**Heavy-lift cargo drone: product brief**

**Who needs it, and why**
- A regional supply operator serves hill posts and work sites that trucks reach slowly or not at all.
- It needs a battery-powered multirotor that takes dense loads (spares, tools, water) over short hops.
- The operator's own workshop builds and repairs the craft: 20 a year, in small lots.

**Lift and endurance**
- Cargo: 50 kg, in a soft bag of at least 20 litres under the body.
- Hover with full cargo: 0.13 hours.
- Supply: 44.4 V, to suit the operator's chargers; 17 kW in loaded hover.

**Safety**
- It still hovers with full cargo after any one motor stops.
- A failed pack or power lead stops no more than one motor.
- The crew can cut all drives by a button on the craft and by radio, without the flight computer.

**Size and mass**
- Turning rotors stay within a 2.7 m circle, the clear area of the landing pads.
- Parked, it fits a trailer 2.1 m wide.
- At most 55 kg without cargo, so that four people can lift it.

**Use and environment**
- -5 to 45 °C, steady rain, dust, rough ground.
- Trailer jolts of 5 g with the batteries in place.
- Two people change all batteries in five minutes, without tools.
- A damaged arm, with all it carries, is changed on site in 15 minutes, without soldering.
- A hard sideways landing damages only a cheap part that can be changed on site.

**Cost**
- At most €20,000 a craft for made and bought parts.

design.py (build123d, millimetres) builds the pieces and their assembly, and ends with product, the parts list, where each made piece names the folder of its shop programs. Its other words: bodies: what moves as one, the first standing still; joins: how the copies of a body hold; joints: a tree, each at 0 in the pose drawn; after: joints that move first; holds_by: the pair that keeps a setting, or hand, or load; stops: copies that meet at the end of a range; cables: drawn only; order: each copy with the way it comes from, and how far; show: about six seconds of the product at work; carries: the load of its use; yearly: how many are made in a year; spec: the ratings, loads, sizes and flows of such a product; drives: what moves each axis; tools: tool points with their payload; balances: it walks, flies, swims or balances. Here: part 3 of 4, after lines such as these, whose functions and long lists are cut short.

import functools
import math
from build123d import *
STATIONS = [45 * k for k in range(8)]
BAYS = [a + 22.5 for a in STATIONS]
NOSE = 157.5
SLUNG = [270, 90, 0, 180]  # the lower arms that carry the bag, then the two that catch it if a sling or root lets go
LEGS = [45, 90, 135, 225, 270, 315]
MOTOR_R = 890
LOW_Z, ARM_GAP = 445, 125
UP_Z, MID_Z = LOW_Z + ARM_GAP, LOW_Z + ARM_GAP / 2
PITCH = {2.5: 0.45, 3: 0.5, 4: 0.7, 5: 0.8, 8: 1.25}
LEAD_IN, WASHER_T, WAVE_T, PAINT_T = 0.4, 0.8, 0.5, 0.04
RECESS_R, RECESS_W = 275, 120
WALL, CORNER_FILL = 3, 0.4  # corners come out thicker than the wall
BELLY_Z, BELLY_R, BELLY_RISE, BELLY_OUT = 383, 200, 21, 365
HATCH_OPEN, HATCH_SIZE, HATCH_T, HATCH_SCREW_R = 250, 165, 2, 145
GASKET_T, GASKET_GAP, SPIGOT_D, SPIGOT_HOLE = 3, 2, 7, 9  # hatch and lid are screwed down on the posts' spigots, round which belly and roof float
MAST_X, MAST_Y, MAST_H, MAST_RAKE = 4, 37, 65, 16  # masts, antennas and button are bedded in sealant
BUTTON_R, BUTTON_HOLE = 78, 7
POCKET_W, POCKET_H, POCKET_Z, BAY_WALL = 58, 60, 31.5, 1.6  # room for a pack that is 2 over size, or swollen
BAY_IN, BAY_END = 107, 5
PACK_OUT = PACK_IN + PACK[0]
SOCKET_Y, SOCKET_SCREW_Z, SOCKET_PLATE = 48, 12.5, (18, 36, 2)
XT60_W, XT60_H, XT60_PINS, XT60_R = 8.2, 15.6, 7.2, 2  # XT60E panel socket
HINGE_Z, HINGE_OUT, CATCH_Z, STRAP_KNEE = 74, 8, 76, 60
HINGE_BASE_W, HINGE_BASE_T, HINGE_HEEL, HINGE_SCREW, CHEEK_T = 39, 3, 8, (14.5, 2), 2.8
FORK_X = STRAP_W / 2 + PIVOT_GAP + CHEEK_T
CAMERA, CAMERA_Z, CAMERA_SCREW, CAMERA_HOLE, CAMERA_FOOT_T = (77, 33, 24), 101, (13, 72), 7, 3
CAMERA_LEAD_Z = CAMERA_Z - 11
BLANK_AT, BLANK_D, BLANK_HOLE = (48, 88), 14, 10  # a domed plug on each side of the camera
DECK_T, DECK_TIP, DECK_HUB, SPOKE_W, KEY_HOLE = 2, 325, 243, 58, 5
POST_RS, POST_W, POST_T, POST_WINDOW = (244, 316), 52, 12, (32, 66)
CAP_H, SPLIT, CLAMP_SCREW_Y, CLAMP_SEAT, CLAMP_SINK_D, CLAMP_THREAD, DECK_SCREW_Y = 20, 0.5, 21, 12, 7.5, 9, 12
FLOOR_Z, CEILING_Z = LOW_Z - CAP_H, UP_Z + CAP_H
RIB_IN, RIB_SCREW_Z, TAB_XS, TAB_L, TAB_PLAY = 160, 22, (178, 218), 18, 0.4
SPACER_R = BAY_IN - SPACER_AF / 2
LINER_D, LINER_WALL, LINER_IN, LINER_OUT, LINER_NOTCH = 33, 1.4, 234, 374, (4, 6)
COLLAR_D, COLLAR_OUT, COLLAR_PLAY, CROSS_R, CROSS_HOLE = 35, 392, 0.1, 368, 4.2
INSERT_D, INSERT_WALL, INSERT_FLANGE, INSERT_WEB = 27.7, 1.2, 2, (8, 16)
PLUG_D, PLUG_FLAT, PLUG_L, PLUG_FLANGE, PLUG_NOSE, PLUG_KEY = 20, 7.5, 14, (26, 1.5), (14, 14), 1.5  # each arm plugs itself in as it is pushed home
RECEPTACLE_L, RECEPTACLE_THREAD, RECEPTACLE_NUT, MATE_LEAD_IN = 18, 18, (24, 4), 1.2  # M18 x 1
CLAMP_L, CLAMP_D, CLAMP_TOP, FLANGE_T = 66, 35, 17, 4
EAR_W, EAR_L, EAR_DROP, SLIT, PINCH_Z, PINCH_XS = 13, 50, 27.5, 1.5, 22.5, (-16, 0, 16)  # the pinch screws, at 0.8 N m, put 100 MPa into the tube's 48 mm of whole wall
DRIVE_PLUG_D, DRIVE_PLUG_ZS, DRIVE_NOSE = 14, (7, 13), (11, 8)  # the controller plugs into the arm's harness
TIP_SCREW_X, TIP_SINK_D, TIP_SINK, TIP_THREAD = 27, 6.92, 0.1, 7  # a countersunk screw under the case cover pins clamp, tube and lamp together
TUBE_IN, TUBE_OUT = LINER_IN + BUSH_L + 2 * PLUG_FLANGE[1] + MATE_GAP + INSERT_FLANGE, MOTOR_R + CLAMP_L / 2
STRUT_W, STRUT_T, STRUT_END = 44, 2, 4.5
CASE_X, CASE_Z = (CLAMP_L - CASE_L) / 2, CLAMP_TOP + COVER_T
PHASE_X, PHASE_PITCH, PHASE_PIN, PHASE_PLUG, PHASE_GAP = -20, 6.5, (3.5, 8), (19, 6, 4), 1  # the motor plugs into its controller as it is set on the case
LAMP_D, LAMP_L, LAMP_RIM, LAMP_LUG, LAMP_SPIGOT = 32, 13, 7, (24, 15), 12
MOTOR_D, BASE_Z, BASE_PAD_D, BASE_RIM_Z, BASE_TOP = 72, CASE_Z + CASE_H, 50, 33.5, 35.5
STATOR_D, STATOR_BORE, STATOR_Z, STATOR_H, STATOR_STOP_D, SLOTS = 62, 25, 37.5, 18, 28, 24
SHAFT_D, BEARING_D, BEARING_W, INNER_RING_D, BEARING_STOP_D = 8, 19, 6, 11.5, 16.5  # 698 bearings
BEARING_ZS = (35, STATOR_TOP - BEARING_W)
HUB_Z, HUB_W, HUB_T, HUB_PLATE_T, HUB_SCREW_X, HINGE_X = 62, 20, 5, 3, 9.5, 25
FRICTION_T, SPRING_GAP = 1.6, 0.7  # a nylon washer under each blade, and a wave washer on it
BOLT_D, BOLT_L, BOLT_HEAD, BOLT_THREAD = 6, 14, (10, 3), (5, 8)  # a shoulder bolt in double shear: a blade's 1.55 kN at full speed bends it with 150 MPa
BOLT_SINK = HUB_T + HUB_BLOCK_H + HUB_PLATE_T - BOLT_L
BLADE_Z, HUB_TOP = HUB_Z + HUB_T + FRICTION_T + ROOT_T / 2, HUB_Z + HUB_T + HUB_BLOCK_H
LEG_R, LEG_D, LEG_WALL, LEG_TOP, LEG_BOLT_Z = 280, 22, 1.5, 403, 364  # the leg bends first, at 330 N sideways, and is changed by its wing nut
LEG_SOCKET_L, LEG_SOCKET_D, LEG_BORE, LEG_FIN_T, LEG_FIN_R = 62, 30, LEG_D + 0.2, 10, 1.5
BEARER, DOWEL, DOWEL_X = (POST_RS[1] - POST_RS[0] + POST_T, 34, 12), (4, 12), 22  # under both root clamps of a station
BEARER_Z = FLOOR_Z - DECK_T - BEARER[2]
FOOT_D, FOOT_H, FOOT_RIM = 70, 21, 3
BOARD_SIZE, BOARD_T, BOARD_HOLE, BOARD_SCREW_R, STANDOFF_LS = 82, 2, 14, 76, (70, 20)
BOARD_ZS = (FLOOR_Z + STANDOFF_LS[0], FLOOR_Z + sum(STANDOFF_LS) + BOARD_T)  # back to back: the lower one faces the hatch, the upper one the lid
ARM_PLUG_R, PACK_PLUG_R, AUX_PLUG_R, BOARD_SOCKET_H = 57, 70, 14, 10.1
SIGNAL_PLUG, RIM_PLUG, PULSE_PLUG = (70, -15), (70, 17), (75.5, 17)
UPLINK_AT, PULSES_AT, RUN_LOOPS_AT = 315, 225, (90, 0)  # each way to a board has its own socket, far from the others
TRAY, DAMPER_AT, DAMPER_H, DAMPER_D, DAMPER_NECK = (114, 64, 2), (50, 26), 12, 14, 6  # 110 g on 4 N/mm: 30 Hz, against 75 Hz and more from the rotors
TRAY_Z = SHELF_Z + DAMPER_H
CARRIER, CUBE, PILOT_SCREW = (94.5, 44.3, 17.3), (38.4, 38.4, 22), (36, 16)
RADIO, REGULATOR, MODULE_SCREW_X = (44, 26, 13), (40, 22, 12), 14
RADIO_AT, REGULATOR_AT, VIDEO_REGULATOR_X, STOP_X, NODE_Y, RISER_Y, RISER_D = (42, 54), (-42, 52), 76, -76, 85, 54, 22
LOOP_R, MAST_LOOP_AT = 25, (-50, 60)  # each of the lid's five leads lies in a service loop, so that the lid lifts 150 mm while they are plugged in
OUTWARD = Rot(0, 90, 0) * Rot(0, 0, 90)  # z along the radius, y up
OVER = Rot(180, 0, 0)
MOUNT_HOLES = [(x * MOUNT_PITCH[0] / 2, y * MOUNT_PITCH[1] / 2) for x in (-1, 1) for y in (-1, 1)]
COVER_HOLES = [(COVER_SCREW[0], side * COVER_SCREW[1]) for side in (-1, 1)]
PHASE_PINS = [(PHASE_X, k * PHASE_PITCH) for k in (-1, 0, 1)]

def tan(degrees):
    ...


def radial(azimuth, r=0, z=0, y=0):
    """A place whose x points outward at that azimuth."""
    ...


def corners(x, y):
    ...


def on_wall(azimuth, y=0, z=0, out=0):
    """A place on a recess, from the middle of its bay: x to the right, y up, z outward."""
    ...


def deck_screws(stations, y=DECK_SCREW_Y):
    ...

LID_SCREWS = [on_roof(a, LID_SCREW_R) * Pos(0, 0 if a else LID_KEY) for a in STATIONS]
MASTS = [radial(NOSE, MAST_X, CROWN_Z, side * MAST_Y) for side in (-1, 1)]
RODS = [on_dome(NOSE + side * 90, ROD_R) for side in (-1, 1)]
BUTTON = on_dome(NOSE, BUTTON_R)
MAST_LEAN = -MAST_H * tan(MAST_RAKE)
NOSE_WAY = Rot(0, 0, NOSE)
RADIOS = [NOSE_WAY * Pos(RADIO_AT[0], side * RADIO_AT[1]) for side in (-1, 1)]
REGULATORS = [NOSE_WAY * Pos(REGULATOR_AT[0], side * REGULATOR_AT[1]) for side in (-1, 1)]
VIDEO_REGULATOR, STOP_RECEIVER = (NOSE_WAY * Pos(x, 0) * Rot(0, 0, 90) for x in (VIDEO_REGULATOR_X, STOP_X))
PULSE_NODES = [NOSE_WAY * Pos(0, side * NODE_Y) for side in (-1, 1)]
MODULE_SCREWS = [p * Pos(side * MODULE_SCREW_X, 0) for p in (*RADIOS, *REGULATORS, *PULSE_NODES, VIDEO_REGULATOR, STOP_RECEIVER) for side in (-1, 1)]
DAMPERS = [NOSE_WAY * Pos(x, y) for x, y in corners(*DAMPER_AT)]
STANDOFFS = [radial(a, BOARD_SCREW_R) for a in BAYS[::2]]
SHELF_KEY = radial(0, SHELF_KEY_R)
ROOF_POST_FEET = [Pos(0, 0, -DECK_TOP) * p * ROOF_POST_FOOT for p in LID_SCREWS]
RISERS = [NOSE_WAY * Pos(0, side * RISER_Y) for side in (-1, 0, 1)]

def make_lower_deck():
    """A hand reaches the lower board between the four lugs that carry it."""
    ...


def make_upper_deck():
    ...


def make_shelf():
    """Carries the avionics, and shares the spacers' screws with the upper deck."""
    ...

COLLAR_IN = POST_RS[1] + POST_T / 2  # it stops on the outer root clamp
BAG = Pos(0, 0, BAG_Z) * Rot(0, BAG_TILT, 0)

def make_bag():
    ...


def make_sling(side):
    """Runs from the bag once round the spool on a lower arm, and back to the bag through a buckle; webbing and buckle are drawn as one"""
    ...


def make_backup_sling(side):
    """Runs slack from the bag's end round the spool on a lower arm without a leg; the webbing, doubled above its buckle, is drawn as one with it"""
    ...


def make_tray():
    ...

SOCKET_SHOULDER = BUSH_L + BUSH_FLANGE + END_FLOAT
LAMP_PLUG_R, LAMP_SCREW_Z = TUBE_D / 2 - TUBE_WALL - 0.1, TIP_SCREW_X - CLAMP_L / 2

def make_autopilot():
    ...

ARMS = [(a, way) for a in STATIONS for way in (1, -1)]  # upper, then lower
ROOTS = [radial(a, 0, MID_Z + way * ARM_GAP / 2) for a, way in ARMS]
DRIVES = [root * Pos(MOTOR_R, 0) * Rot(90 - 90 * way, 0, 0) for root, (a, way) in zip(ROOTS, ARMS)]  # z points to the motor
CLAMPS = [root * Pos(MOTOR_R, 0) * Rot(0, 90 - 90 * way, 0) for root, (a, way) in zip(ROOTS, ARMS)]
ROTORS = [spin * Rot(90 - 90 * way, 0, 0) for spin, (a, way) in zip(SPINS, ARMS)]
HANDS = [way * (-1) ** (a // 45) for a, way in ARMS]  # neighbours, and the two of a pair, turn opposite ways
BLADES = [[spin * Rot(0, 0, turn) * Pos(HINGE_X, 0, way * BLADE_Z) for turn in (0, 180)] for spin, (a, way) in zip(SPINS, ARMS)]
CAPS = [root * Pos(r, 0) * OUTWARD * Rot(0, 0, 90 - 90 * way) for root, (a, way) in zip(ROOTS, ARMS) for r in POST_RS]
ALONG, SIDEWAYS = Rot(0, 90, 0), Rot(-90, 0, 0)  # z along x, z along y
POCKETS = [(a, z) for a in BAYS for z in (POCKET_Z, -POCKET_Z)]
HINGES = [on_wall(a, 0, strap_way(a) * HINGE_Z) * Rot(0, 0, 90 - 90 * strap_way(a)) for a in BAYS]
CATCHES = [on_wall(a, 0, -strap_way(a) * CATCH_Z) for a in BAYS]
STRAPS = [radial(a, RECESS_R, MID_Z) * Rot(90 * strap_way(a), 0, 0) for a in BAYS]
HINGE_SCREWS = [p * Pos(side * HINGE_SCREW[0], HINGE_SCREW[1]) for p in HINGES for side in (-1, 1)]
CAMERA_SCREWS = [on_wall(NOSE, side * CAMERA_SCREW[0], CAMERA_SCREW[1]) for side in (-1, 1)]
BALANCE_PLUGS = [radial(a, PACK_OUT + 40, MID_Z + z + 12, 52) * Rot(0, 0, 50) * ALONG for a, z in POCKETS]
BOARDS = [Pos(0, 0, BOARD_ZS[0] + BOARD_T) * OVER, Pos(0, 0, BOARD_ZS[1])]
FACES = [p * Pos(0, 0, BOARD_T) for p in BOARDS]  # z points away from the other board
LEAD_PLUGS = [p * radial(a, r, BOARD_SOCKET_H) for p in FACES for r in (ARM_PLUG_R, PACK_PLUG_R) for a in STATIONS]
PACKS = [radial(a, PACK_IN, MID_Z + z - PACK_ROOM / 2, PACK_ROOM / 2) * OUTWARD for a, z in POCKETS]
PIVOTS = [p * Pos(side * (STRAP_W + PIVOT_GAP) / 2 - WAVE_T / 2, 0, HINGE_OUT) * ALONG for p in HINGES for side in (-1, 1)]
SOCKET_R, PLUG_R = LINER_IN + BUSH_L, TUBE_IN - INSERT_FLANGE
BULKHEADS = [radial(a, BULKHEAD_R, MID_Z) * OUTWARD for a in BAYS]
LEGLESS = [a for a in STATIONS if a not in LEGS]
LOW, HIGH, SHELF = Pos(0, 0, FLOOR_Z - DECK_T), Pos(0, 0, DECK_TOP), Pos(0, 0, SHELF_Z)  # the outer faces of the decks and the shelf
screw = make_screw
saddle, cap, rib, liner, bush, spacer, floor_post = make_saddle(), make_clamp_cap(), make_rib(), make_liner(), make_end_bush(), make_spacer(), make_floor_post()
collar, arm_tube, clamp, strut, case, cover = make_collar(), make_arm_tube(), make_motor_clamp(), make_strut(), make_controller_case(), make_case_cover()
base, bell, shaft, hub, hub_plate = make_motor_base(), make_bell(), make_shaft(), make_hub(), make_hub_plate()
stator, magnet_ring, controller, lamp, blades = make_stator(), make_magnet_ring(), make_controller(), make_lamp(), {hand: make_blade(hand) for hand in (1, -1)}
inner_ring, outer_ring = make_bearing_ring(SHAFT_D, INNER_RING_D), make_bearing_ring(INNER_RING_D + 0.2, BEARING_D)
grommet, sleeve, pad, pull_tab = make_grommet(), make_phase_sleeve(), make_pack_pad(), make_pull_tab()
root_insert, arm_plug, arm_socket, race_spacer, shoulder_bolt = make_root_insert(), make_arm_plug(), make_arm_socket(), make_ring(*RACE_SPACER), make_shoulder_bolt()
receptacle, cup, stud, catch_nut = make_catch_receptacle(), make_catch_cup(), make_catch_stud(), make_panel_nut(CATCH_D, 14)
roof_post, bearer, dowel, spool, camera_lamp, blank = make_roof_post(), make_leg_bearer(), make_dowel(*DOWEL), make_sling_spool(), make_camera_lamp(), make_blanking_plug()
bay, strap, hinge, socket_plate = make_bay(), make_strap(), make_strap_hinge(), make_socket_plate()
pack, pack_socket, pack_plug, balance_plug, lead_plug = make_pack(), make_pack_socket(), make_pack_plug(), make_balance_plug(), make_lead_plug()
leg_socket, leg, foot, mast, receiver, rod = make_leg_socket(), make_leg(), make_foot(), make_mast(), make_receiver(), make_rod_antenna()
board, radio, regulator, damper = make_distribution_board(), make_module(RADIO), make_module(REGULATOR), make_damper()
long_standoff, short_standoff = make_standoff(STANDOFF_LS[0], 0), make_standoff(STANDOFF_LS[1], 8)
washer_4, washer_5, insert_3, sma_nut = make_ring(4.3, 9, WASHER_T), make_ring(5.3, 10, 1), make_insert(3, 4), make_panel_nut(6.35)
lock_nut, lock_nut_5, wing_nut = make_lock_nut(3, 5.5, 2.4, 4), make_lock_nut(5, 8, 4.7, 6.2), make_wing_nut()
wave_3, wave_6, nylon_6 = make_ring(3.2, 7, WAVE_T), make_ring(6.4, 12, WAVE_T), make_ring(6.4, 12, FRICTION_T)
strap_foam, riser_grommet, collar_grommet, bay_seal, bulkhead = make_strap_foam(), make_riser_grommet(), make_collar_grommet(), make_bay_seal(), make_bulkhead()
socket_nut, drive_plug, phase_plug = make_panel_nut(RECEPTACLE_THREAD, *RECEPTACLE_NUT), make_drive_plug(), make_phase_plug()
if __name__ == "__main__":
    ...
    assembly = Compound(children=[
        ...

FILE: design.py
        *[on_wall(NOSE, side * BLANK_AT[0], BLANK_AT[1]) * blank for side in (-1, 1)],  # Blanking plug

        *[radial(a, BAY_IN, MID_Z) * OUTWARD * bay for a in BAYS],  # Battery bay
        *[on_wall(a) * bay_seal for a in BAYS],  # Bay seal
        *[radial(a, BAY_IN + BAY_END - 0.3, MID_Z + z) * OUTWARD * screw("ISO10642 M4x12") for a, z in POCKETS],  # Bay screw
        *[radial(a, BAY_IN + BAY_END, MID_Z + z) * OUTWARD * pad for a, z in POCKETS],  # Pack pad
        *[p * pack for p in PACKS],  # Pack
        *[p * pull_tab for p in PACKS],  # Pull tab
        *[on_wall(a, SOCKET_Y, z) * socket_plate for a, z in POCKETS],  # Socket plate
        *[on_wall(a, SOCKET_Y, z, -WALL) * pack_socket for a, z in POCKETS],  # Pack socket
        *[on_wall(a, SOCKET_Y, z + side * SOCKET_SCREW_Z, SOCKET_PLATE[2]) * screw("ISO7380 M2.5x8") for a, z in POCKETS for side in (-1, 1)],  # Socket screw
        *[on_wall(a, SOCKET_Y, z, SOCKET_PLATE[2]) * pack_plug for a, z in POCKETS],  # Pack plug
        *[p * balance_plug for p in BALANCE_PLUGS],  # Balance plug
        *[p * hinge for p in HINGES],  # Strap hinge
        *[p * Pos(-FORK_X, 0, HINGE_OUT) * ALONG * OVER * screw("ISO7380 M3x25") for p in HINGES],  # Strap bolt
        *[p * Pos(FORK_X, 0, HINGE_OUT) * ALONG * lock_nut for p in HINGES],  # Strap nut
        *[p * wave_3 for p in PIVOTS],  # Strap spring washer
        *[p * strap for p in STRAPS],  # Bay strap
        *[p * strap_foam for p in STRAPS],  # Strap foam
        *[p * receptacle for p in CATCHES],  # Catch receptacle
        *[p * OVER * Pos(0, 0, WALL) * catch_nut for p in CATCHES],  # Catch nut
        *[p * cup for p in CATCHES],  # Catch cup
        *[p * stud for p in CATCHES],  # Catch stud
        *[p * Pos(0, 0, HINGE_BASE_T - 0.2) * screw("ISO10642 M3x12") for p in HINGE_SCREWS],  # Hinge screw
        *[p * Pos(0, 0, CAMERA_FOOT_T) * screw("ISO7380 M3x12") for p in CAMERA_SCREWS],  # Camera screw
        *[p * OVER * Pos(0, 0, WALL) * lock_nut for p in HINGE_SCREWS + CAMERA_SCREWS],  # Wall nut

        LOW * make_lower_deck(),  # Lower deck-1
        Pos(0, 0, CEILING_Z) * make_upper_deck(),  # Upper deck-1
        *[radial(a, r, MID_Z) * OUTWARD * saddle for a in STATIONS for r in POST_RS],  # Root saddle
        *[p * cap for p in CAPS],  # Clamp cap
        *[p * Pos(side * CLAMP_SCREW_Y, CLAMP_SEAT) * SIDEWAYS * screw("ISO4762 M4x20") for p in CAPS for side in (-1, 1)],  # Root clamp screw
        *[LOW * p * OVER * screw("ISO7380 M4x8") for p in deck_screws(LEGLESS)],  # Lower deck screw
        *[HIGH * p * screw("ISO7380 M4x8") for p in deck_screws(STATIONS)],  # Upper deck screw
        *[radial(a, 0, MID_Z, POST_W / 2) * SIDEWAYS * rib for a in STATIONS],  # Rib
        *[radial(a, r, MID_Z + way * RIB_SCREW_Z, POST_W / 2 + DECK_T) * SIDEWAYS * screw("ISO7380 M4x10") for a in STATIONS for r in POST_RS for way in (-1, 1)],  # Rib screw
        *[p * bulkhead for p in BULKHEADS],  # Bulkhead
        *[p * Pos(SOCKET_Y, z) * riser_grommet for p in BULKHEADS for z in (POCKET_Z, -POCKET_Z)],  # Bulkhead grommet
        *[root * Pos(LINER_IN, 0) * ALONG * liner for root in ROOTS],  # Liner
        *[p * Pos(LINER_IN - MOTOR_R, 0) * ALONG * bush for p in DRIVES],  # End bush
        *[p * Pos(SOCKET_R - MOTOR_R, 0) * ALONG * arm_socket for p in DRIVES],  # Arm socket
        *[p * Pos(SOCKET_R - SOCKET_SHOULDER - MOTOR_R, 0) * ALONG * OVER * socket_nut for p in DRIVES],  # Socket nut
        *[radial(a, SPACER_R, MID_Z) * Rot(0, 0, -90) * spacer for a in BAYS],  # Spacer
        *[deck * radial(a, SPACER_R) * turn * screw("ISO7380 M4x10") for deck, turn in ((LOW, OVER), (SHELF, Rot())) for a in BAYS],  # Spacer screw
        *[radial(a, HATCH_SCREW_R, BELLY_Z - GASKET_GAP) * floor_post for a in STATIONS],  # Floor post
        *[radial(a, HATCH_SCREW_R, FLOOR_Z) * screw("ISO7380 M4x10") for a in STATIONS],  # Floor post screw
        *[p * roof_post for p in LID_SCREWS],  # Roof post
        *[Pos(0, 0, CEILING_Z) * p * OVER * screw("ISO7380 M4x10") for p in ROOF_POST_FEET],  # Roof post screw
        HIGH * SHELF_KEY * screw("ISO4762 M3x8"),  # Shelf key screw-1
        Pos(0, 0, CEILING_Z) * SHELF_KEY * OVER * lock_nut,  # Shelf key nut-1

        *[p * board for p in BOARDS],  # Distribution board
        *[p * lead_plug for p in LEAD_PLUGS],  # Lead plug
        *[Pos(0, 0, BOARD_ZS[1]) * p * OVER * short_standoff for p in STANDOFFS],  # Short standoff
        *[Pos(0, 0, FLOOR_Z) * p * long_standoff for p in STANDOFFS],  # Long standoff
        *[end * p * turn * screw("ISO7380 M3x8") for end, turn in ((LOW, OVER), (Pos(0, 0, BOARD_ZS[1] + BOARD_T), Rot())) for p in STANDOFFS],  # Board screw
        HIGH * make_shelf(),  # Avionics shelf-1
        *[HIGH * p * riser_grommet for p in RISERS],  # Riser grommet
        Pos(0, 0, TRAY_Z) * NOSE_WAY * make_tray(),  # Autopilot tray-1
        Pos(0, 0, TRAY_Z + TRAY[2]) * NOSE_WAY * make_autopilot(),  # Autopilot-1
        *[Pos(0, 0, TRAY_Z) * NOSE_WAY * Pos(x, y) * OVER * screw("ISO7380 M3x8") for x, y in corners(*PILOT_SCREW)],  # Autopilot screw
        *[SHELF * p * Pos(0, 0, DAMPER_H / 2) * damper for p in DAMPERS],  # Damper
        *[SHELF * p * radio for p in RADIOS],  # Radio
        *[SHELF * p * regulator for p in REGULATORS],  # Regulator 5 V
        *[SHELF * p * regulator for p in PULSE_NODES],  # Pulse node
        SHELF * VIDEO_REGULATOR * regulator,  # Regulator 12 V-1
        SHELF * STOP_RECEIVER * regulator,  # Stop receiver-1
        *[HIGH * p * OVER * screw("ISO7380 M3x8") for p in MODULE_SCREWS],  # Module screw

        *[root * Pos(COLLAR_IN, 0) * ALONG * collar for root in ROOTS[::2]],  # Upper collar
        *[root * Pos(COLLAR_IN, 0) * ALONG * collar for root in ROOTS[1::2]],  # Lower collar
        *[p * Pos(TUBE_IN - MOTOR_R, 0) * ALONG * arm_tube for p in DRIVES],  # Arm tube
        *[p * Pos(TUBE_IN - MOTOR_R, 0) * ALONG * root_insert for p in DRIVES],  # Root insert
        *[p * Pos(PLUG_R - MOTOR_R, 0) * ALONG * arm_plug for p in DRIVES],  # Arm plug
        *[root * Pos(CROSS_R, -COLLAR_D / 2) * OVER * SIDEWAYS * washer_4 for root in ROOTS],  # Arm washer
        *[root * Pos(CROSS_R, -COLLAR_D / 2 - WASHER_T) * OVER * SIDEWAYS * screw("ISO7380 M4x45") for root in ROOTS],  # Arm bolt
        *[root * Pos(CROSS_R, COLLAR_D / 2) * SIDEWAYS * wing_nut for root in ROOTS],  # Arm wing nut
        *[p * clamp for p in CLAMPS],  # Motor clamp
        *[radial(a, MOTOR_R, MID_Z, EAR_W / 2) * SIDEWAYS * strut for a in STATIONS],  # Tip strut
        *[p * Pos(x, EAR_W / 2 + STRUT_T, -PINCH_Z) * SIDEWAYS * screw("ISO4762 M3x14") for p in CLAMPS for x in PINCH_XS],  # Pinch screw
        *[p * Pos(CLAMP_L / 2, 0) * ALONG * lamp for p in DRIVES],  # Navigation lamp
        *[p * Pos(TIP_SCREW_X, 0, CLAMP_TOP - TIP_SINK) * screw("ISO10642 M3x8") for p in DRIVES],  # Tip screw
        *[p * drive_plug for p in DRIVES],  # Drive plug
        *[p * Pos(0, 0, CLAMP_TOP) * cover for p in DRIVES],  # Case cover
        *[p * Pos(x, y, CLAMP_TOP) * OVER * screw("ISO7380 M2.5x6") for p in DRIVES for x, y in COVER_HOLES],  # Cover screw
        *[p * Pos(0, 0, CASE_Z) * case for p in DRIVES],  # Controller case
        *[p * Pos(0, 0, CASE_Z) * controller for p in DRIVES],  # Speed controller
        *[p * Pos(x, y, CLAMP_TOP - FLANGE_T) * OVER * screw("ISO4762 M3x22") for p in DRIVES for x, y in MOUNT_HOLES],  # Motor screw
        *[p * grommet for p in DRIVES],  # Wire grommet
        *[p * sleeve for p in DRIVES],  # Phase lead sleeve
        *[p * Pos(0, 0, BASE_Z) * phase_plug for p in DRIVES],  # Phase plug
        *[p * base for p in DRIVES],  # Motor base
        *[p * stator for p in DRIVES],  # Stator
        *[p * Pos(0, 0, z) * outer_ring for p in DRIVES for z in BEARING_ZS],  # Bearing outer ring

        *[p * Pos(0, 0, z) * inner_ring for p in ROTORS for z in BEARING_ZS],  # Bearing inner ring
        *[p * Pos(0, 0, BEARING_ZS[0] + BEARING_W) * race_spacer for p in ROTORS],  # Bearing spacer
        *[p * shaft for p in ROTORS],  # Motor shaft
        *[p * Pos(0, 0, BEARING_ZS[0] - 1) * washer_5 for p in ROTORS],  # Shaft washer
        *[p * Pos(0, 0, BEARING_ZS[0] - 1) * OVER * screw("ISO7380 M5x8") for p in ROTORS],  # Shaft screw
        *[p * bell for p in ROTORS],  # Motor bell
        *[p * magnet_ring for p in ROTORS],  # Magnet ring

        *[p * Pos(0, 0, HUB_Z) * hub for p in ROTORS],  # Rotor hub
        *[p * Pos(0, 0, HUB_TOP) * hub_plate for p in ROTORS],  # Hub plate
        *[p * Pos(side * HUB_SCREW_X, 0, HUB_TOP + HUB_PLATE_T) * screw("ISO4762 M3x22") for p in ROTORS for side in (1, -1)],  # Hub screw
        *[p * Pos(side * HINGE_X, 0, HUB_Z + BOLT_SINK) * shoulder_bolt for p in ROTORS for side in (1, -1)],  # Blade bolt
        *[p * Pos(side * HINGE_X, 0, HUB_TOP + HUB_PLATE_T) * lock_nut_5 for p in ROTORS for side in (1, -1)],  # Blade nut
        *[p * Pos(side * HINGE_X, 0, HUB_Z + HUB_T) * nylon_6 for p in ROTORS for side in (1, -1)],  # Blade washer
        *[p * Pos(side * HINGE_X, 0, HUB_TOP - (SPRING_GAP + WAVE_T) / 2) * wave_6 for p in ROTORS for side in (1, -1)],  # Blade spring washer
        *[p * blades[1] for pair, hand in zip(BLADES, HANDS) if hand > 0 for p in pair],  # Blade CCW
        *[p * blades[-1] for pair, hand in zip(BLADES, HANDS) if hand < 0 for p in pair],  # Blade CW

        *[radial(a, LEG_R, BEARER_Z) * bearer for a in LEGS],  # Leg bearer
        *[Pos(0, 0, BEARER_Z) * p * OVER * screw("ISO4762 M4x20") for p in deck_screws(LEGS)],  # Bearer screw
        *[radial(a, LEG_R + DOWEL_X, BEARER_Z - DOWEL[1] / 2) * dowel for a in LEGS],  # Leg dowel
        *[radial(a, LEG_R) * leg_socket for a in LEGS],  # Leg socket
        *[radial(a, LEG_R, LEG_TOP) * OVER * screw("ISO4762 M8x20") for a in LEGS],  # Leg socket screw
        *[radial(a, LEG_R, FOOT_H) * leg for a in LEGS],  # Leg
        *[radial(a, LEG_R) * foot for a in LEGS],  # Foot
        *[radial(a, LEG_R, LEG_BOLT_Z, LEG_SOCKET_D / 2) * SIDEWAYS * screw("ISO7380 M4x40") for a in LEGS],  # Leg bolt
        *[radial(a, LEG_R, LEG_BOLT_Z, -LEG_SOCKET_D / 2) * OVER * SIDEWAYS * wing_nut for a in LEGS],  # Leg wing nut
        BAG * make_bag(),  # Cargo bag-1
        *[radial(a, COLLAR_OUT, LOW_Z) * ALONG * spool for a in SLUNG],  # Sling spool
        Location() * make_sling(1),  # Near sling-1
        Location() * make_sling(-1),  # Far sling-1
        Location() * make_backup_sling(1),  # Rear sling-1
        Location() * make_backup_sling(-1),  # Front sling-1
    ])


# ---------------------------------------------------------------- The product
def of(name, k=0, each=1):
    """The copies of a piece that belong to the k-th arm, bay or leg."""
    return [f"{name}-{k * each + j + 1}" for j in range(each)]


def one(name, k=0):
    return f"{name}-{k + 1}"


def point(place, x=0, y=0, z=0):
    return [round(v, 3) for v in (place * Pos(x, y, z)).position]


def heading(place, x=0, y=0, z=1):
    return [round(v, 5) for v in ((place * Pos(x, y, z)).position - place.position).normalized()]


def put(copies, way=None, travel=0):
    return {"put": copies, "from": way, "travel": travel} if way else {"put": copies}


def group(name, *steps):
    return {"group": name, "steps": list(steps)}


def made(folder, material, finish, *threads):
    return {"folder": folder, "material": material, "finish": finish, **({"threads": list(threads)} if threads else {})}


def bought(name, finish, material, grams, *threads):
    return {"bought": name, "finish": finish, "material": material, "grams": grams, **({"threads": list(threads)} if threads else {})}


def thread(d, start, end, male=False, pitch=None):
    return {"male": male, "d": d, "pitch": pitch or PITCH[d], "from": list(start), "to": list(end)}


def cable(d, colour, *stops):
    """Each stop is a place, a point in it and the cable's heading there."""
    return {"d": d, "finish": f"{colour} rubber", "through": [["frame", point(p, *at), heading(p, *way)] for p, at, way in stops]}


X, Y, Z, NX, NY, NZ = (1, 0, 0), (0, 1, 0), (0, 0, 1), (-1, 0, 0), (0, -1, 0), (0, 0, -1)
POLES = ((1, "red"), (-1, "black"))
ROTOR_NAMES = [f"{'upper' if way > 0 else 'lower'} rotor {a // 45 + 1}" for a, way in ARMS]
FOLD_NAMES = [[f"{name} blade {j}" for j in "AB"] for name in ROTOR_NAMES]


def blades_of(i):
    return of("Blade CCW" if HANDS[i] > 0 else "Blade CW", i // 2, 2)


def collar_of(i):
    return one("Lower collar" if i % 2 else "Upper collar", i // 2)


def channel(azimuth, way):
    """The board's channel for the upper or the lower arm of a station; z points away from the other board."""
    return radial(azimuth, 0, FACES[way > 0].position.Z) * Rot(90 - 90 * way, 0, 0)


def snake(tip, y):
    """The harness lies in waves near the tube's tip, which give it 20 mm of slack."""
    return [(tip, (-14 - 42 * k, y, -11 * (-1) ** k), X) for k in (4, 3, 2, 1)]


def arm_cables(i):
    """Supply and signals from the board to the arm's socket, and from its plug past the cross bolt's web to the drive's plug; the lamp's lead; and the winding's ends."""
    board, tip, end, lane = channel(*ARMS[i]), DRIVES[i], DRIVE_PLUG_ZS[0], INSERT_WEB[0] / 2 + 3.5
    root, socket, plug, cables = tip * Pos(-MOTOR_R, 0), SOCKET_R - RECEPTACLE_L, PLUG_R + PLUG_L, []
    for side, colour in POLES:
        y, pin = side * 2.2, side * XT60_PINS / 2
        cables += [cable(4, colour, (board, (ARM_PLUG_R, pin, 0), Z), (board, (ARM_PLUG_R, pin, 30), Z), (board, (ARM_PLUG_R + 20, pin, 50), X), (root, (socket, pin, -3), X)),
                   cable(4, colour, (root, (plug, pin, -3), X), (root, (CROSS_R - 20, y, -lane), X), (root, (CROSS_R + 20, y, -lane), X), *snake(tip, pin), (tip, (-14, pin, -7), X), (tip, (0, pin, end), Z))]
    cables += [cable(2.6, "grey", (board, (*SIGNAL_PLUG, 0), Z), (board, (*SIGNAL_PLUG, 24), Z), (board, (BAY_IN, -8.5, 54), X), (root, (socket, 0, 4.5), X)),
               cable(2.6, "grey", (root, (plug, 0, 4.5), X), (root, (CROSS_R - 20, 0, lane), X), (root, (CROSS_R + 20, 0, lane), X), *snake(tip, 0), (tip, (-14, 0, -2.5), X), (tip, (-4.5, 0, end), Z)),
               cable(1.8, "white", (tip, (4.5, 0, end), NZ), (tip, (4.5, 0, -5), NZ), (tip, (10, 0, -10.5), X), (tip, (15.5, 0, -5), Z), (tip, (CLAMP_L / 2 - LAMP_SPIGOT, 0, 0.5), X))]
    return cables + [cable(4, colour, (tip, (*pin, BASE_Z + PHASE_PLUG[2]), Z), (tip, (*pin, STATOR_Z - 1.6), Z)) for pin, colour in zip(PHASE_PINS, ("blue", "yellow", "orange"))]


def bay_cables(k):
    """Each pack's leads to its plug, and from behind its socket to the channel of the next station's arm."""
    bay, cables = radial(BAYS[k], 0, MID_Z), []
    plug, back = RECESS_R + SOCKET_PLATE[2] + 9, RECESS_R - WALL - 9
    for j, way in enumerate((1, -1)):
        board = channel(STATIONS[(k + 1) % 8], way)
        for side, colour in POLES:
            pin = side * XT60_PINS / 2
            z = way * POCKET_Z + pin
            cables += [cable(4, colour, (bay, (PACK_OUT, 15, z), X), (bay, (plug + 16.5, 31.5, z), Y), (bay, (plug, SOCKET_Y, z), NX)),
                       cable(4, colour, (bay, (back, SOCKET_Y, z), NX), (bay, (back - 40, SOCKET_Y, z), NX), (board, (BAY_IN + 5, pin, 36), NX), (board, (PACK_PLUG_R + 14, pin, 36), NX),
                             (board, (PACK_PLUG_R, pin, 22), NZ), (board, (PACK_PLUG_R, pin, 0), NZ))]
        cables.append(cable(4, "black", (bay, (PACK_OUT, 19, way * POCKET_Z + 17), X), (BALANCE_PLUGS[2 * k + j], (0, 0, 0), Z)))
    return cables


def from_outlet(k, azimuth):
    """The way up from a fused outlet; from the lower board it leads through both boards' cable holes."""
    face = FACES[k] * Rot(0, 0, azimuth)
    if k:
        return [(face, (AUX_PLUG_R, 0, 0), Z), (face, (AUX_PLUG_R, 0, 18), Z)]
    return [(face, (AUX_PLUG_R, 0, 0), Z), (face, (AUX_PLUG_R, 0, 16), Z), (face, (AUX_PLUG_R / 2 - 1.5, 1.5, 24.5), NX), (face, (-3, 3, 16), NZ), (face, (-3, 3, -36), NZ)]


def from_rim(k, azimuth, place=RIM_PLUG, bend=9):
    """The way up from a socket at a board's rim; from the lower board it leads round the edges."""
    face, (x, y) = FACES[k] * Rot(0, 0, azimuth), place
    if k:
        return [(face, (x, y, 0), Z), (face, (x, y, 30), Z)]
    return [(face, (x, y, 0), Z), (face, (x, y, 9), Z), (face, (x + bend, y, 9 + bend), X), (face, (x + 2 * bend, y, 9), NZ), (face, (x + 2 * bend, y, -40), NZ)]


def service_loop(x, y, way, start, z, rise=0):
    """Spare lead above the shelf: half a turn about (x, y) from the start angle, anticlockwise if way is 1, rising by so much each quarter."""
    return [(SHELF * NOSE_WAY * Pos(x, y) * Rot(0, 0, start + 90 * way * k), (LOOP_R, 0, z + k * rise), (0, way * LOOP_R * math.pi / 2, rise)) for k in range(3)]


def avionics_cables():
    top, cables, port, stop, node = SHELF * NOSE_WAY, [], DAMPER_H + TRAY[2] + 8, STOP_X + REGULATOR[1] / 2, NODE_Y - REGULATOR[1] / 2
    coax_x, coax_y = RADIO_AT[0] - 12, RADIO_AT[1] + RADIO[1] / 2
    for k, side in enumerate((-1, 1)):
        cables += [
            cable(2.6, "red", *from_outlet(k, 0), (top, (-4, side * RISER_Y, -4), Z), (top, (-14, side * REGULATOR_AT[1], 6), NX), (top, (REGULATOR_AT[0] + REGULATOR[0] / 2, side * REGULATOR_AT[1], 6), NX)),
            cable(2.6, "grey", *from_rim(k, UPLINK_AT), (top, (2, side * RISER_Y, -4), Z), (top, (2, side * RISER_Y, 6), Z), (top, (2, side * (RISER_Y - 16), port), (0, -side, 0)),
                  (top, (2, side * CARRIER[1] / 2, port), (0, -side, 0))),
            cable(3.6, "blue", *from_rim(k, PULSES_AT, PULSE_PLUG, 11), (top, (0, side * (RISER_Y + 4), -4), Z), (top, (0, side * (RISER_Y + 15), 7), (0, side, 0)), (top, (0, side * node, 7), (0, side, 0))),
            cable(2.6, "grey", (top, (-8, side * node, 8), (0, -side, 0)), (top, (-8, side * (RISER_Y - 16), port), (0, -side, 0)), (top, (-8, side * CARRIER[1] / 2, port), (0, -side, 0))),
            *[cable(2.2, "yellow", *from_rim(k, azimuth), (top, (x, side * y, -4), Z), (top, (x - 10, side * lane, 6), NX), (top, (stop, side * lane, 6), NX))
              for azimuth, (x, y, lane) in zip(RUN_LOOPS_AT, ((-4, 3.5, 4.5), (0, 6, 9)))],
            cable(2, "red", (top, (REGULATOR_AT[0] - REGULATOR[0] / 2, side * (REGULATOR_AT[1] + 6), 5), NX), (top, (STOP_X, side * 42, 5), (0, -side, 0)), (top, (STOP_X, side * REGULATOR[0] / 2, 5), (0, -side, 0))),
            cable(2.6, "red", (top, (REGULATOR_AT[0] - REGULATOR[0] / 2, side * REGULATOR_AT[1], 6), NX), (top, (-82, side * 31, 18), (0, -side, 0.3)), (top, (-CARRIER[0] / 2, side * 10, port), X)),
            cable(2, "grey", (top, (RADIO_AT[0] - RADIO[0] / 2, side * 48, 6), NX), (top, (11, side * 48, 15), Z), (top, (11, side * 39, 24), (0, -side, 0)), (top, (11, side * CARRIER[1] / 2, 24), (0, -side, 0))),
            cable(1.8, "brown", (top, (coax_x, side * coax_y, 6), (0, side, 0)), *service_loop(coax_x + LOOP_R, side * coax_y, -side, 90 * side, 13, 7), (RODS[k], (0, 0, -10), Z)),
            cable(2.6, "black", (MASTS[k], (MAST_LEAN - tan(MAST_RAKE), 0, MAST_H + 1), (tan(MAST_RAKE), 0, -1)), (MASTS[k], (0, 0, 0), (tan(MAST_RAKE), 0, -1)),
                  *service_loop(MAST_LOOP_AT[0], side * MAST_LOOP_AT[1], side, 90 * side, 40, 3), (top, (-30, side * 14, DAMPER_H + TRAY[2] + CARRIER[2]), NZ)),
        ]
    return cables + [
        cable(2.6, "red", *from_outlet(0, 180), (top, (-3, 0, -4), Z), (top, (-13, 0, 6), NX), (top, (stop, 0, 6), NX)),
        cable(2.6, "red", *from_outlet(1, 180), (top, (3, 0, -4), Z), (top, (13, 0, 6), X), (top, (VIDEO_REGULATOR_X - REGULATOR[1] / 2, 0, 6), X)),
        cable(2, "red", (top, (VIDEO_REGULATOR_X + 4, -REGULATOR[0] / 2, 6), NY), (top, (VIDEO_REGULATOR_X + 4, -36, 6), NY), (top, (RADIO_AT[0] + RADIO[0] / 2, -52, 6), NX)),
        cable(2.4, "red", (top, (VIDEO_REGULATOR_X + REGULATOR[1] / 2, 1.5, 6), X), (top, (130, 1.5, 9.5), X), (top, (200, 1.5, 9.5), X), (on_wall(NOSE, 1.5, CAMERA_LEAD_Z), (0, 0, -20), Z), (on_wall(NOSE, 1.5, CAMERA_LEAD_Z), (0, 0, 0), Z)),
        cable(2.4, "grey", (top, (RADIO_AT[0] + RADIO[0] / 2, -60, 9), X), (top, (120, -16, 9.5), (1, 0.5, 0)), (top, (170, -1.5, 9.5), X), (on_wall(NOSE, -1.5, CAMERA_LEAD_Z), (0, 0, -20), Z), (on_wall(NOSE, -1.5, CAMERA_LEAD_Z), (0, 0, 0), Z)),
        cable(2, "grey", (top, (STOP_X + 6, 4, REGULATOR[2]), Z), (top, (STOP_X + 16, 4, port), X), (top, (-CARRIER[0] / 2, 4, port), X)),
        cable(2.2, "yellow", (BUTTON, (0, 0, -14), NZ), *service_loop(BUTTON_R, 0, 1, -90, 26, 7), (top, (10, 14, 58), NX), (top, (STOP_X + 20, 0, 44), (-1, 0, -0.5)), (top, (STOP_X, 0, REGULATOR[2]), NZ)),
    ]


def drive_steps(i):
    """A motor, a controller in its case, and the arm that they are plugged and screwed onto."""
    up, down, out, back = heading(DRIVES[i]), heading(DRIVES[i], *NZ), heading(DRIVES[i], *X), heading(DRIVES[i], *NX)
    low, high = zip(of("Bearing outer ring", i, 2), of("Bearing inner ring", i, 2))
    spools = [put(of("Sling spool", k), back, 200) for k, a in enumerate(SLUNG) if ARMS[i] == (a, -1)]
    return [
        group(f"bell {i + 1}", put(of("Motor bell", i)), put(of("Motor shaft", i), up, 40), put(of("Magnet ring", i), down, 50)),
        group(f"motor {i + 1}", put(of("Motor base", i)), put(list(low), down, 20), put(of("Bearing spacer", i), up, 25), put(list(high), up, 20), put(of("Phase lead sleeve", i), down, 15),
              put(of("Stator", i), up, 30), put(of("Phase plug", i), down, 15), put([f"@bell {i + 1}"], up, 35), put(of("Shaft washer", i), down, 15), put(of("Shaft screw", i), down, 20)),
        group(f"cover {i + 1}", put(of("Case cover", i)), put(of("Wire grommet", i), down, 10)),
        group(f"controller {i + 1}", put(of("Controller case", i)), put(of("Speed controller", i), down, 20), put([f"@cover {i + 1}"], down, 20), put(of("Cover screw", i, 2), down, 20),
              put(of("Drive plug", i), down, 15)),
        group(f"arm {i + 1}", put(of("Arm tube", i)), put(of("Motor clamp", i), out, 80), put(of("Navigation lamp", i), out, 20), put(of("Tip screw", i), up, 15), *spools,
              put(of("Root insert", i), back, 150), put(of("Arm plug", i), back, 30), put([f"@controller {i + 1}"], up, 20), put([f"@motor {i + 1}"], up, 20), put(of("Motor screw", i, 4), down, 70)),
    ]


def station_steps(k):
    """Two arms, tied by their strut, pushed into the body and bolted. They set their liners, and the root clamps are tightened last."""
    place, pair = radial(STATIONS[k]), (2 * k, 2 * k + 1)
    out, left, right = heading(place, *X), heading(place, *Y), heading(place, *NY)
    return [*drive_steps(pair[0]), *drive_steps(pair[1]), *[put([f"@arm {i + 1}"], out, 200) for i in pair], put(of("Arm washer", k, 2), right, 20), put(of("Arm bolt", k, 2), right, 60),
            put(of("Arm wing nut", k, 2), left, 30), put(of("Tip strut", k), left, 60), put(of("Pinch screw", k, 6), left, 60)]


def rotor_steps(i):
    up, down = heading(DRIVES[i]), heading(DRIVES[i], *NZ)
    stack = [of("Blade washer", i, 2), blades_of(i), of("Blade spring washer", i, 2), of("Hub plate", i), of("Blade nut", i, 2)]
    return [group(f"rotor {i + 1}", put(of("Rotor hub", i)), put(of("Blade bolt", i, 2), down, 30), *[put(copies, up, 30) for copies in stack]),
            put([f"@rotor {i + 1}"], up, 30), put(of("Hub screw", i, 2), up, 30)]


def root_steps(k):
    """A station's rib, saddles and caps, with the clamp screws left slack, set on the lower deck."""
    place = ROOTS[2 * k]
    clamps = [put(copies, way, 50) for i, way in ((2 * k, Z), (2 * k + 1, NZ)) for copies in (of("Clamp cap", i, 2), of("Root clamp screw", i, 4))]
    return [group(f"root {k + 1}", put(of("Rib", k)), put(of("Root saddle", k, 2), heading(place, *NY), 20), put(of("Rib screw", k, 4), heading(place, *Y), 20), *clamps),
            put([f"@root {k + 1}"], Z, 200)]


def liner_steps(i):
    """Liner, socket and collar are built on the bench, and go in through the shell's grommet; they come out the same way."""
    out, back = heading(ROOTS[i], *X), heading(ROOTS[i], *NX)
    return [group(f"bush {i + 1}", put(of("End bush", i)), put(of("Arm socket", i), out, 30), put(of("Socket nut", i), back, 15)),
            group(f"liner {i + 1}", put(of("Liner", i)), put([f"@bush {i + 1}"], back, 20), put([collar_of(i)], out, 60)), put([f"@liner {i + 1}"], out, 150)]


def bay_steps(k):
    out = heading(HINGES[k])
    return [group(f"bay {k + 1}", put(of("Battery bay", k)), put(of("Bay seal", k), heading(HINGES[k], *NZ), 180)),
            *[put(copies, out, 260) for copies in ([f"@bay {k + 1}"], of("Bay screw", k, 2), of("Pack pad", k, 2))]]


def wall_steps(k):
    """What is fixed to a recess of the bare shell."""
    out, into = heading(HINGES[k]), heading(HINGES[k], z=-1)
    fittings, screws, nuts = of("Strap hinge", k) + of("Catch receptacle", k) + of("Socket plate", k, 2), of("Hinge screw", k, 2), of("Wall nut", k, 2) + of("Catch nut", k)
    if BAYS[k] == NOSE:
        fittings, screws, nuts = fittings + of("Camera") + of("Camera lamp", 0, 2) + of("Blanking plug", 0, 2), screws + of("Camera screw", 0, 2), nuts + of("Wall nut", 8, 2)
    return [put(fittings, out, 100), put(of("Pack socket", k, 2), into, 30), put(screws + of("Socket screw", k, 4), out, 100), put(nuts, into, 30)]


def pack_steps(k):
    out, packs = heading(HINGES[k]), (2 * k, 2 * k + 1)
    return [*[group(f"pack {i + 1}", put(of("Pack", i)), put(of("Pull tab", i), heading(PACKS[i], *NX), 10)) for i in packs], *[put([f"@pack {i + 1}"], out, 260) for i in packs],
            put(of("Pack plug", k, 2) + of("Balance plug", k, 2), out, 100),
            group(f"strap {k + 1}", put(of("Bay strap", k)), put(of("Strap foam", k), heading(HINGES[k], *NZ), 10)), put([f"@strap {k + 1}"], out, 100), put(of("Strap spring washer", k, 2), out, 100),
            put(of("Strap bolt", k), heading(HINGES[k], *NX), 28), put(of("Strap nut", k), heading(HINGES[k], *X), 8),
            {**put(of("Catch cup", k) + of("Catch stud", k), out, 100), "turn": {"at": point(CATCHES[k]), "axis": out, "angle": UNLOCK}}]


def leg_steps(k):
    place = radial(LEGS[k])
    return [put(of("Leg socket", k), NZ, 90), put(of("Leg socket screw", k), NZ, 100), group(f"leg {k + 1}", put(of("Leg", k)), put(of("Foot", k), NZ, 40)), put([f"@leg {k + 1}"], NZ, 90),
            put(of("Leg bolt", k), heading(place, *Y), 50), put(of("Leg wing nut", k), heading(place, *NY), 20)]


UNLOCK = 90
ORDER = [
    put(of("Lower deck")),
    put(of("Floor post", 0, 8), NZ, 100), put(of("Floor post screw", 0, 8), Z, 25),
    *[step for k in range(8) for step in root_steps(k)],
    *[step for k in range(6) for step in (group(f"bearer {k + 1}", put(of("Leg bearer", k)), put(of("Leg dowel", k), NZ, 20)), put([f"@bearer {k + 1}"], NZ, 60))],
    *[step for k, p in enumerate(BULKHEADS) for step in (group(f"bulkhead {k + 1}", put(of("Bulkhead", k)), put(of("Bulkhead grommet", k, 2), heading(p), 10)), put([f"@bulkhead {k + 1}"], Z, 200))],
    put(of("Spacer", 0, 8) + of("Long standoff", 0, 4), Z, 200), put(of("Lower deck screw", 0, 8) + of("Bearer screw", 0, 24) + of("Spacer screw", 0, 8) + of("Board screw", 0, 4), NZ, 120),
    group("upper deck", put(of("Upper deck")), put(of("Roof post", 0, 8) + of("Shelf key screw"), Z, 50), put(of("Roof post screw", 0, 8) + of("Shelf key nut"), NZ, 20)),
    put(["@upper deck"], Z, 30), put(of("Upper deck screw", 0, 32), Z, 60),
    group("shell", put(of("Shell")), *[step for k in range(8) for step in (*wall_steps(k), put(of("Collar grommet", k, 2), heading(ROOTS[2 * k], *X), 10))]),
    put(["@shell"], NZ, 300),
    *[step for i in range(16) for step in liner_steps(i)],
    *[step for k in range(8) for step in bay_steps(k)],
    *[step for k in range(6) for step in leg_steps(k)],
    put(of("Distribution board", 0), Z, 250), put(of("Short standoff", 0, 4), Z, 250), put(of("Lead plug", 0, 16), NZ, 500),
    put(of("Distribution board", 1), Z, 180), put(of("Board screw", 1, 4), Z, 180), put(of("Lead plug", 1, 16), Z, 180),
    put(of("Hatch gasket"), NZ, 400), put(of("Hatch"), NZ, 400), put(of("Hatch screw", 0, 8), NZ, 400),
    *[step for k in range(8) for step in station_steps(k)],
    group("top panel", put(of("Top panel")), put(of("Lid seal"), Z, 30), put(of("Lap seal"), NZ, 15)), put(["@top panel"], Z, 60),
    group("autopilot", put(of("Autopilot tray")), put(of("Autopilot"), Z, 20), put(of("Autopilot screw", 0, 4), NZ, 20)),
    group("shelf", put(of("Avionics shelf")), put(of("Riser grommet", 0, 3) + of("Damper", 0, 4) + of("Radio", 0, 2) + of("Regulator 5 V", 0, 2) + of("Regulator 12 V") + of("Stop receiver"), Z, 30),
          put(of("Pulse node", 0, 2), Z, 30), put(of("Module screw", 0, 16), NZ, 20), put(["@autopilot"], Z, 30)),
    put(["@shelf"], Z, 90), put(of("Spacer screw", 1, 8), Z, 90),
    *[group(f"mast {k + 1}", put(of("Mast", k)), put(of("Mast insert", k, 2), NZ, 15), put(of("Satellite receiver", k), Z, 15)) for k in range(2)],
    group("lid", put(of("Lid")), put(of("Lid edging"), heading(NOSE_WAY, *X), 20), put(["@mast 1"], Z, 20), put(["@mast 2"], Z, 100), put(of("Mast screw", 0, 4), NZ, 60),
          *[step for part, nut, p in ((one("Rod antenna", 0), one("Antenna nut", 0), RODS[0]), (one("Rod antenna", 1), one("Antenna nut", 1), RODS[1]), (one("Arming button"), one("Button nut"), BUTTON))
            for step in (put([part], heading(p), 40), put([nut], heading(p, z=-1), 40))]),
    put(["@lid"], Z, 60),
    *[put(of(name, k), heading(p), 60) for k, p in enumerate(LID_SCREWS) for name in ("Lid washer", "Lid screw")],
    *[step for i in range(16) for step in rotor_steps(i)],
    *[step for k in range(8) for step in pack_steps(k)],
    put(of("Cargo bag"), NZ, 330), {"put": of("Near sling") + of("Far sling") + of("Rear sling") + of("Front sling"), "in_place": "threaded"},  # they come sewn to the bag, and are buckled round their spools
]

JOINS = [
    ["Lid seal-1", "Top panel-1", "glue"], ["Lap seal-1", "Top panel-1", "glue"], ["Lid edging-1", "Lid-1", "glue"],
    *[[c, "Shell-1", "snap"] for c in of("Blanking plug", 0, 2) + of("Collar grommet", 0, 16)], *[[c, one("Bulkhead", k), "snap"] for k in range(8) for c in of("Bulkhead grommet", k, 2)],
    *[[one("Satellite receiver", k), one("Mast", k), "glue"] for k in range(2)],
    *[[c, one("Mast", k), "press"] for k in range(2) for c in of("Mast insert", k, 2)],  # knurled, and melted in
    *[[c, one("Battery bay", k), "glue"] for k in range(8) for c in of("Pack pad", k, 2) + of("Bay seal", k)],
    *[[c, one("Battery bay", k), "rests"] for k in range(8) for c in of("Pack", k, 2)],  # with its strap open, a pack lies in its level pocket, braked by the foam
    *[[one(a, k), one(b, k), "press"] for k in range(16) for a, b in (("Pack plug", "Pack socket"), ("Drive plug", "Speed controller"))],  # plugged in by hand, and held by its sprung contacts
    *[[one(a, k), one(b, k), how] for k in range(6) for a, b, how in (("Foot", "Leg", "glue"), ("Leg dowel", "Leg bearer", "press"))],
    *[[one(a, k), one("Bay strap", k), how] for k in range(8) for a, how in (("Strap foam", "glue"), ("Catch cup", "press"))],
    *[[c, "Avionics shelf-1", "snap"] for c in of("Riser grommet", 0, 3) + of("Damper", 0, 4)], *[["Autopilot tray-1", c, "snap"] for c in of("Damper", 0, 4)],
    *[[c, one("Liner", i), "clamp"] for i in range(16) for c in of("Clamp cap", i, 2)],  # each cap's screws draw the liner into its saddle
    *[[one(a, i), one(b, i), how] for i in range(16) for a, b, how in (("End bush", "Liner", "glue"), ("Root insert", "Arm tube", "glue"), ("Arm plug", "Root insert", "glue"),
      ("Motor clamp", "Arm tube", "clamp"), ("Speed controller", "Controller case", "glue"), ("Wire grommet", "Case cover", "snap"), ("Stator", "Motor base", "glue"),
      ("Magnet ring", "Motor bell", "glue"), ("Motor shaft", "Motor bell", "glue"), ("Pull tab", "Pack", "glue"))],
    *[[one(a, i), one(b, i), "glue"] for i in range(16) for a, b in (("Case cover", "Controller case"), ("Phase lead sleeve", "Motor base"), ("Phase plug", "Phase lead sleeve"))],  # bedded in sealant against rain
    *[[collar_of(i), one(other, i), how] for i in range(16) for other, how in (("Liner", "glue"), ("Arm tube", "clamp"))],
    *[[c, one("Motor base", i), "press"] for i in range(16) for c in of("Bearing outer ring", i, 2)],
    *[join for sling, spool, a in zip(("Near sling-1", "Far sling-1", "Rear sling-1", "Front sling-1"), of("Sling spool", 0, 4), SLUNG)
      for join in ([sling, "Cargo bag-1", "sew"], [spool, one("Arm tube", ARMS.index((a, -1))), "glue"])],
    *[[sling, spool, "linked"] for sling, spool in zip(("Near sling-1", "Far sling-1"), of("Sling spool", 0, 2))],  # the back-up slings lie slack round their spools, and hold nothing until they catch the bag
]

YELLOW, BLACK = "#f7c20a paint", "#1b1b1d paint"
AL, AL7 = "aluminium 6061-T6", "aluminium 7075-T6"
STANDARD = {
    "ISO4762 M3x8": ["Shelf key screw"], "ISO4762 M3x14": ["Pinch screw"], "ISO4762 M3x22": ["Motor screw", "Hub screw"], "ISO4762 M4x12": ["Lid screw"],
    "ISO4762 M4x20": ["Root clamp screw", "Bearer screw"], "ISO4762 M8x20": ["Leg socket screw"], "ISO7380 M2.5x6": ["Cover screw"], "ISO7380 M2.5x8": ["Socket screw"], "ISO7380 M3x6": ["Mast screw"],
    "ISO7380 M3x8": ["Board screw", "Autopilot screw", "Module screw"], "ISO7380 M3x12": ["Camera screw"], "ISO7380 M3x25": ["Strap bolt"], "ISO7380 M4x8": ["Lower deck screw", "Upper deck screw"],
    "ISO7380 M4x10": ["Rib screw", "Spacer screw", "Floor post screw", "Roof post screw", "Hatch screw"], "ISO7380 M4x40": ["Leg bolt"], "ISO7380 M4x45": ["Arm bolt"], "ISO7380 M5x8": ["Shaft screw"],
    "ISO10642 M3x12": ["Hinge screw"], "ISO10642 M4x12": ["Bay screw"], "ISO10511 M3": ["Wall nut", "Strap nut", "Shelf key nut"], "ISO7040 M5": ["Blade nut"], "ISO2338 4x12": ["Leg dowel"],
    "ISO10642 M3x8": ["Tip screw"], "ISO7089 M4": ["Arm washer"], "ISO7089 M5": ["Shaft washer"], "NYLON M6": ["Blade washer"], "DIN137 M3": ["Strap spring washer"],
    "DIN137 M6": ["Blade spring washer"], "INSERT M3x4": ["Mast insert"], "BEARING 698": ["Bearing inner ring", "Bearing outer ring"],
}
FINISHES = {"Arm washer": "blackened steel", **dict.fromkeys(("Lid screw", "Hub screw", "Blade nut", "Socket screw", "Motor screw", "Cover screw", "Pinch screw", "Arm bolt", "Leg bolt"), "stainless steel")}
MODULE_THREADS = [thread(3, (side * MODULE_SCREW_X, 0, 0), (side * MODULE_SCREW_X, 0, 7)) for side in (-1, 1)]
CATCH = "captive quarter-turn wing stud 4 mm in its spring cup, with detent"
FLIGHT_CAMERA = "flight camera with two LED lamps, 12 V 4 W"
WING_NUT = bought("wing nut M4 with nylon insert", "zinc steel", "mild steel S235", 3, thread(4, (0, 0, 0), (0, 0, 7)))
GROMMET = bought("rubber grommet for a 22 mm hole in 2 mm sheet", "black rubber", "rubber EPDM", 1.5)
MOTOR = "frameless brushless motor 6218, 150 rpm/V, 48 V 1600 W"
SLING = bought("webbing sling with cam buckle, 250 daN", "#101010 fabric", "fabric", 70)

product = {
    "name": "Heavy-lift coaxial cargo drone",
    "yearly": 20,
    "balances": True,
    "pieces": {
        "Shell": made("shell", "PP", "#f7c20a plastic"),  # a light-stabilised copolymer, coloured through
        "Top panel": made("top_panel", "ABS", YELLOW),
        "Lid": made("lid", "ABS", YELLOW),
        "Hatch": made("hatch", "ABS", YELLOW),
        "Hatch gasket": made("hatch_gasket", "foam", "black foam"),
        "Mast": made("mast", "ASA", "black plastic"),
        "Battery bay": made("battery_bay", "ASA", "#f7c20a plastic"),
        "Bay strap": made("bay_strap", AL, BLACK),
        "Strap hinge": made("strap_hinge", "ASA", "black plastic"),
        "Socket plate": made("socket_plate", "acetal (POM)", "white plastic"),
        "Lower deck": made("lower_deck", AL7, BLACK),
        "Upper deck": made("upper_deck", AL7, BLACK),
        "Rib": made("rib", AL7, BLACK),
        "Bulkhead": made("bulkhead", AL7, BLACK),
        "Avionics shelf": made("avionics_shelf", AL7, BLACK),
        "Autopilot tray": made("autopilot_tray", AL7, BLACK),
        "Root saddle": made("root_saddle", AL, "aluminium"),
        "Clamp cap": made("clamp_cap", AL, "aluminium"),
        "Spacer": made("spacer", AL, "aluminium"),
        "Floor post": made("floor_post", AL, "aluminium"),
        "Roof post": made("roof_post", AL, "aluminium"),
        "Liner": made("liner", AL, "aluminium"),
        "End bush": made("end_bush", "ASA", "black plastic"),
        "Distribution board": made("distribution_board", "FR4", "green"),
        "Upper collar": made("collar", AL, "white paint"),
        "Lower collar": made("collar", AL, BLACK),
        "Arm tube": made("arm_tube", AL, BLACK),
        "Root insert": made("root_insert", "ASA", "black plastic"),
        "Sling spool": made("sling_spool", "PA6", "black plastic"),
        "Motor clamp": made("motor_clamp", AL, "aluminium"),
        "Tip strut": made("tip_strut", AL7, BLACK),
        "Controller case": made("controller_case", AL, "aluminium"),
        "Case cover": made("case_cover", "aluminium 5052-H32", "aluminium"),
        "Motor base": made("motor_base", AL, "aluminium"),
        "Motor bell": made("motor_bell", AL, "aluminium"),
        "Motor shaft": made("motor_shaft", "stainless steel 420", "stainless steel"),
        "Bearing spacer": made("bearing_spacer", AL7, "aluminium"),
        "Rotor hub": made("rotor_hub", AL7, "aluminium"),
        "Hub plate": made("hub_plate", AL7, "aluminium"),
        "Leg bearer": made("leg_bearer", AL, "aluminium"),
        "Leg socket": made("leg_socket", AL, YELLOW),
        "Leg": made("leg", AL, BLACK),
        "Foot": made("foot", "rubber CR", "black rubber"),
        "Stator": bought(MOTOR, "copper", "copper", 235),
        "Magnet ring": bought(MOTOR, "#151515 paint", "mild steel S235", 110),
        "Speed controller": bought("field-oriented speed controller with sockets, a CAN port and an isolated pulse input, 61 V 80 A", "#14502a plastic", "FR4", 42),
        "Navigation lamp": bought("LED navigation lamp 5 V 1 W for 30 mm tube, with an M3 brass insert", "#f2f2f6 plastic", "PC", 9,
                                  thread(3, (-LAMP_PLUG_R, 0, LAMP_SCREW_Z), (TIP_THREAD - LAMP_PLUG_R, 0, LAMP_SCREW_Z))),
        "Wire grommet": bought("rubber grommet for a 15 mm hole, bore 14", "black rubber", "rubber EPDM", 0.5),
        "Phase lead sleeve": bought("rubber sleeve for a three-pole plug 19 x 6", "black rubber", "rubber EPDM", 0.6),
        "Phase plug": bought("three-pole plug with 3.5 mm contacts, 60 A", "#e8a317 plastic", "PA6", 4),
        "Drive plug": bought("keyed round plug, two poles 60 A and six for signals and lamp", "black plastic", "PA6-GF30", 5),
        "Pack pad": bought("self-adhesive foam strip 20 x 6", "black foam", "foam", 3),
        "Pull tab": bought("self-adhesive pull ribbon 16 mm", "#2f6fc4 fabric", "fabric", 0.5),
        "Blade bolt": bought("low-head shoulder screw 6 x 14, M5, hardened", "stainless steel", "stainless steel 420", 6, thread(BOLT_THREAD[0], (0, 0, BOLT_L), (0, 0, BOLT_L + BOLT_THREAD[1]), True)),
        "Blade CCW": bought("folding propeller blade 24 x 8 with a flanged bronze bush, anticlockwise", "#222226 plastic", "PA6-GF30", 36),
        "Blade CW": bought("folding propeller blade 24 x 8 with a flanged bronze bush, clockwise", "#222226 plastic", "PA6-GF30", 36),
        "Pack": bought("lithium polymer battery 12S 44.4 V 4 Ah 25C with protection and thermistor", "#2f6fc4 plastic", "PVC", 950),
        "Pack socket": bought("XT60E-M panel socket, 60 A", "#e8a317 plastic", "PA6", 6, *[thread(2.5, (0, side * SOCKET_SCREW_Z, 0), (0, side * SOCKET_SCREW_Z, -4)) for side in (-1, 1)]),
        "Pack plug": bought("XT60 plug, 60 A", "#e8a317 plastic", "PA6", 4),
        "Lead plug": bought("XT60 cable plug, 60 A", "#e8a317 plastic", "PA6", 4),
        "Balance plug": bought("JST PHD 14-pin balance plug", "white plastic", "PA6", 1),
        "Arm plug": bought("keyed blind-mate plug, two poles 60 A and four for signals", "black plastic", "PA6-GF30", 10),
        "Arm socket": bought("keyed blind-mate socket, float-mounted, two poles 60 A and four for signals", "black plastic", "PA6-GF30", 10,
                             thread(RECEPTACLE_THREAD, (0, 0, -SOCKET_SHOULDER), (0, 0, -RECEPTACLE_L), True, 1)),
        "Socket nut": bought("panel nut M18x1", "black plastic", "PA6-GF30", 1.3, thread(RECEPTACLE_THREAD, (0, 0, 0), (0, 0, RECEPTACLE_NUT[1]), pitch=1)),
        "Autopilot": bought("autopilot on its carrier board, three inertial units, two CAN buses, 5 V 3 W", "#d9631a plastic", "ABS", 75, *[thread(3, (x, y, 0), (x, y, 7)) for x, y in corners(*PILOT_SCREW)]),
        "Damper": bought("hollow silicone damping ball 14 x 12 for 6 mm holes, 1 N/mm", "black rubber", "silicone", 1),
        "Radio": bought("2.4 GHz data and video radio module, 5 to 12 V 3 W", "dark grey paint", AL, 30, *MODULE_THREADS),
        "Regulator 5 V": bought("step-down regulator module 60 V to 5 V 3 A", "#b22222 paint", AL, 22, *MODULE_THREADS),
        "Regulator 12 V": bought("step-down regulator module 60 V to 12 V 3 A", "#b22222 paint", AL, 22, *MODULE_THREADS),
        "Stop receiver": bought("868 MHz two-way stop receiver with two monitored two-pole latching relays and its own antenna, 12 to 60 V 1 W", "dark grey paint", AL, 25, *MODULE_THREADS),
        "Pulse node": bought("DroneCAN to PWM node, eight outputs, 5 V 0.5 W", "dark grey paint", AL, 15, *MODULE_THREADS),
        "Camera": bought(FLIGHT_CAMERA, "#242426 plastic", "ABS", 44),
        "Camera lamp": bought(FLIGHT_CAMERA, "#f2f2f6 plastic", "PC", 0.5),
        "Blanking plug": bought("domed blanking plug for a 10 mm hole", "#f7c20a plastic", "PA6", 0.4),
        "Satellite receiver": bought("GNSS receiver with compass, 5 V 0.5 W", "#1b1b1d plastic", "ABS", 30),
        "Rod antenna": bought("2.4 GHz rod antenna on an SMA bulkhead socket", "black plastic", "TPE", 12, thread(6.35, (0, 0, 0), (0, 0, -10), True, 0.706)),
        "Antenna nut": bought("SMA nut 1/4-36", "brass", "brass C360", 0.5, thread(6.35, (0, 0, 0), (0, 0, 2), pitch=0.706)),
        "Arming button": bought("sealed latching two-pole push button 7 mm, 60 V 0.5 A", "black plastic", "PA6", 3, thread(BUTTON_HOLE, (0, 0, 0), (0, 0, -8), True, 0.75)),
        "Button nut": bought("panel nut M7x0.75", "brass", "brass C360", 0.5, thread(BUTTON_HOLE, (0, 0, 0), (0, 0, 2), pitch=0.75)),
        "Lid edging": bought("rubber U edge trim for 2 mm panels", "black rubber", "rubber EPDM", 18),
        "Lid seal": bought("self-adhesive foam sealing tape 10 x 2", "black foam", "foam", 3),
        "Lap seal": bought("self-adhesive foam sealing tape 8 x 5", "black foam", "foam", 13),
        "Bay seal": bought("self-adhesive foam sealing tape 9 x 5", "black foam", "foam", 2),
        "Catch cup": bought(CATCH, "blackened steel", "steel C45", 3),
        "Catch stud": bought(CATCH, "zinc steel", "steel C45", 3),
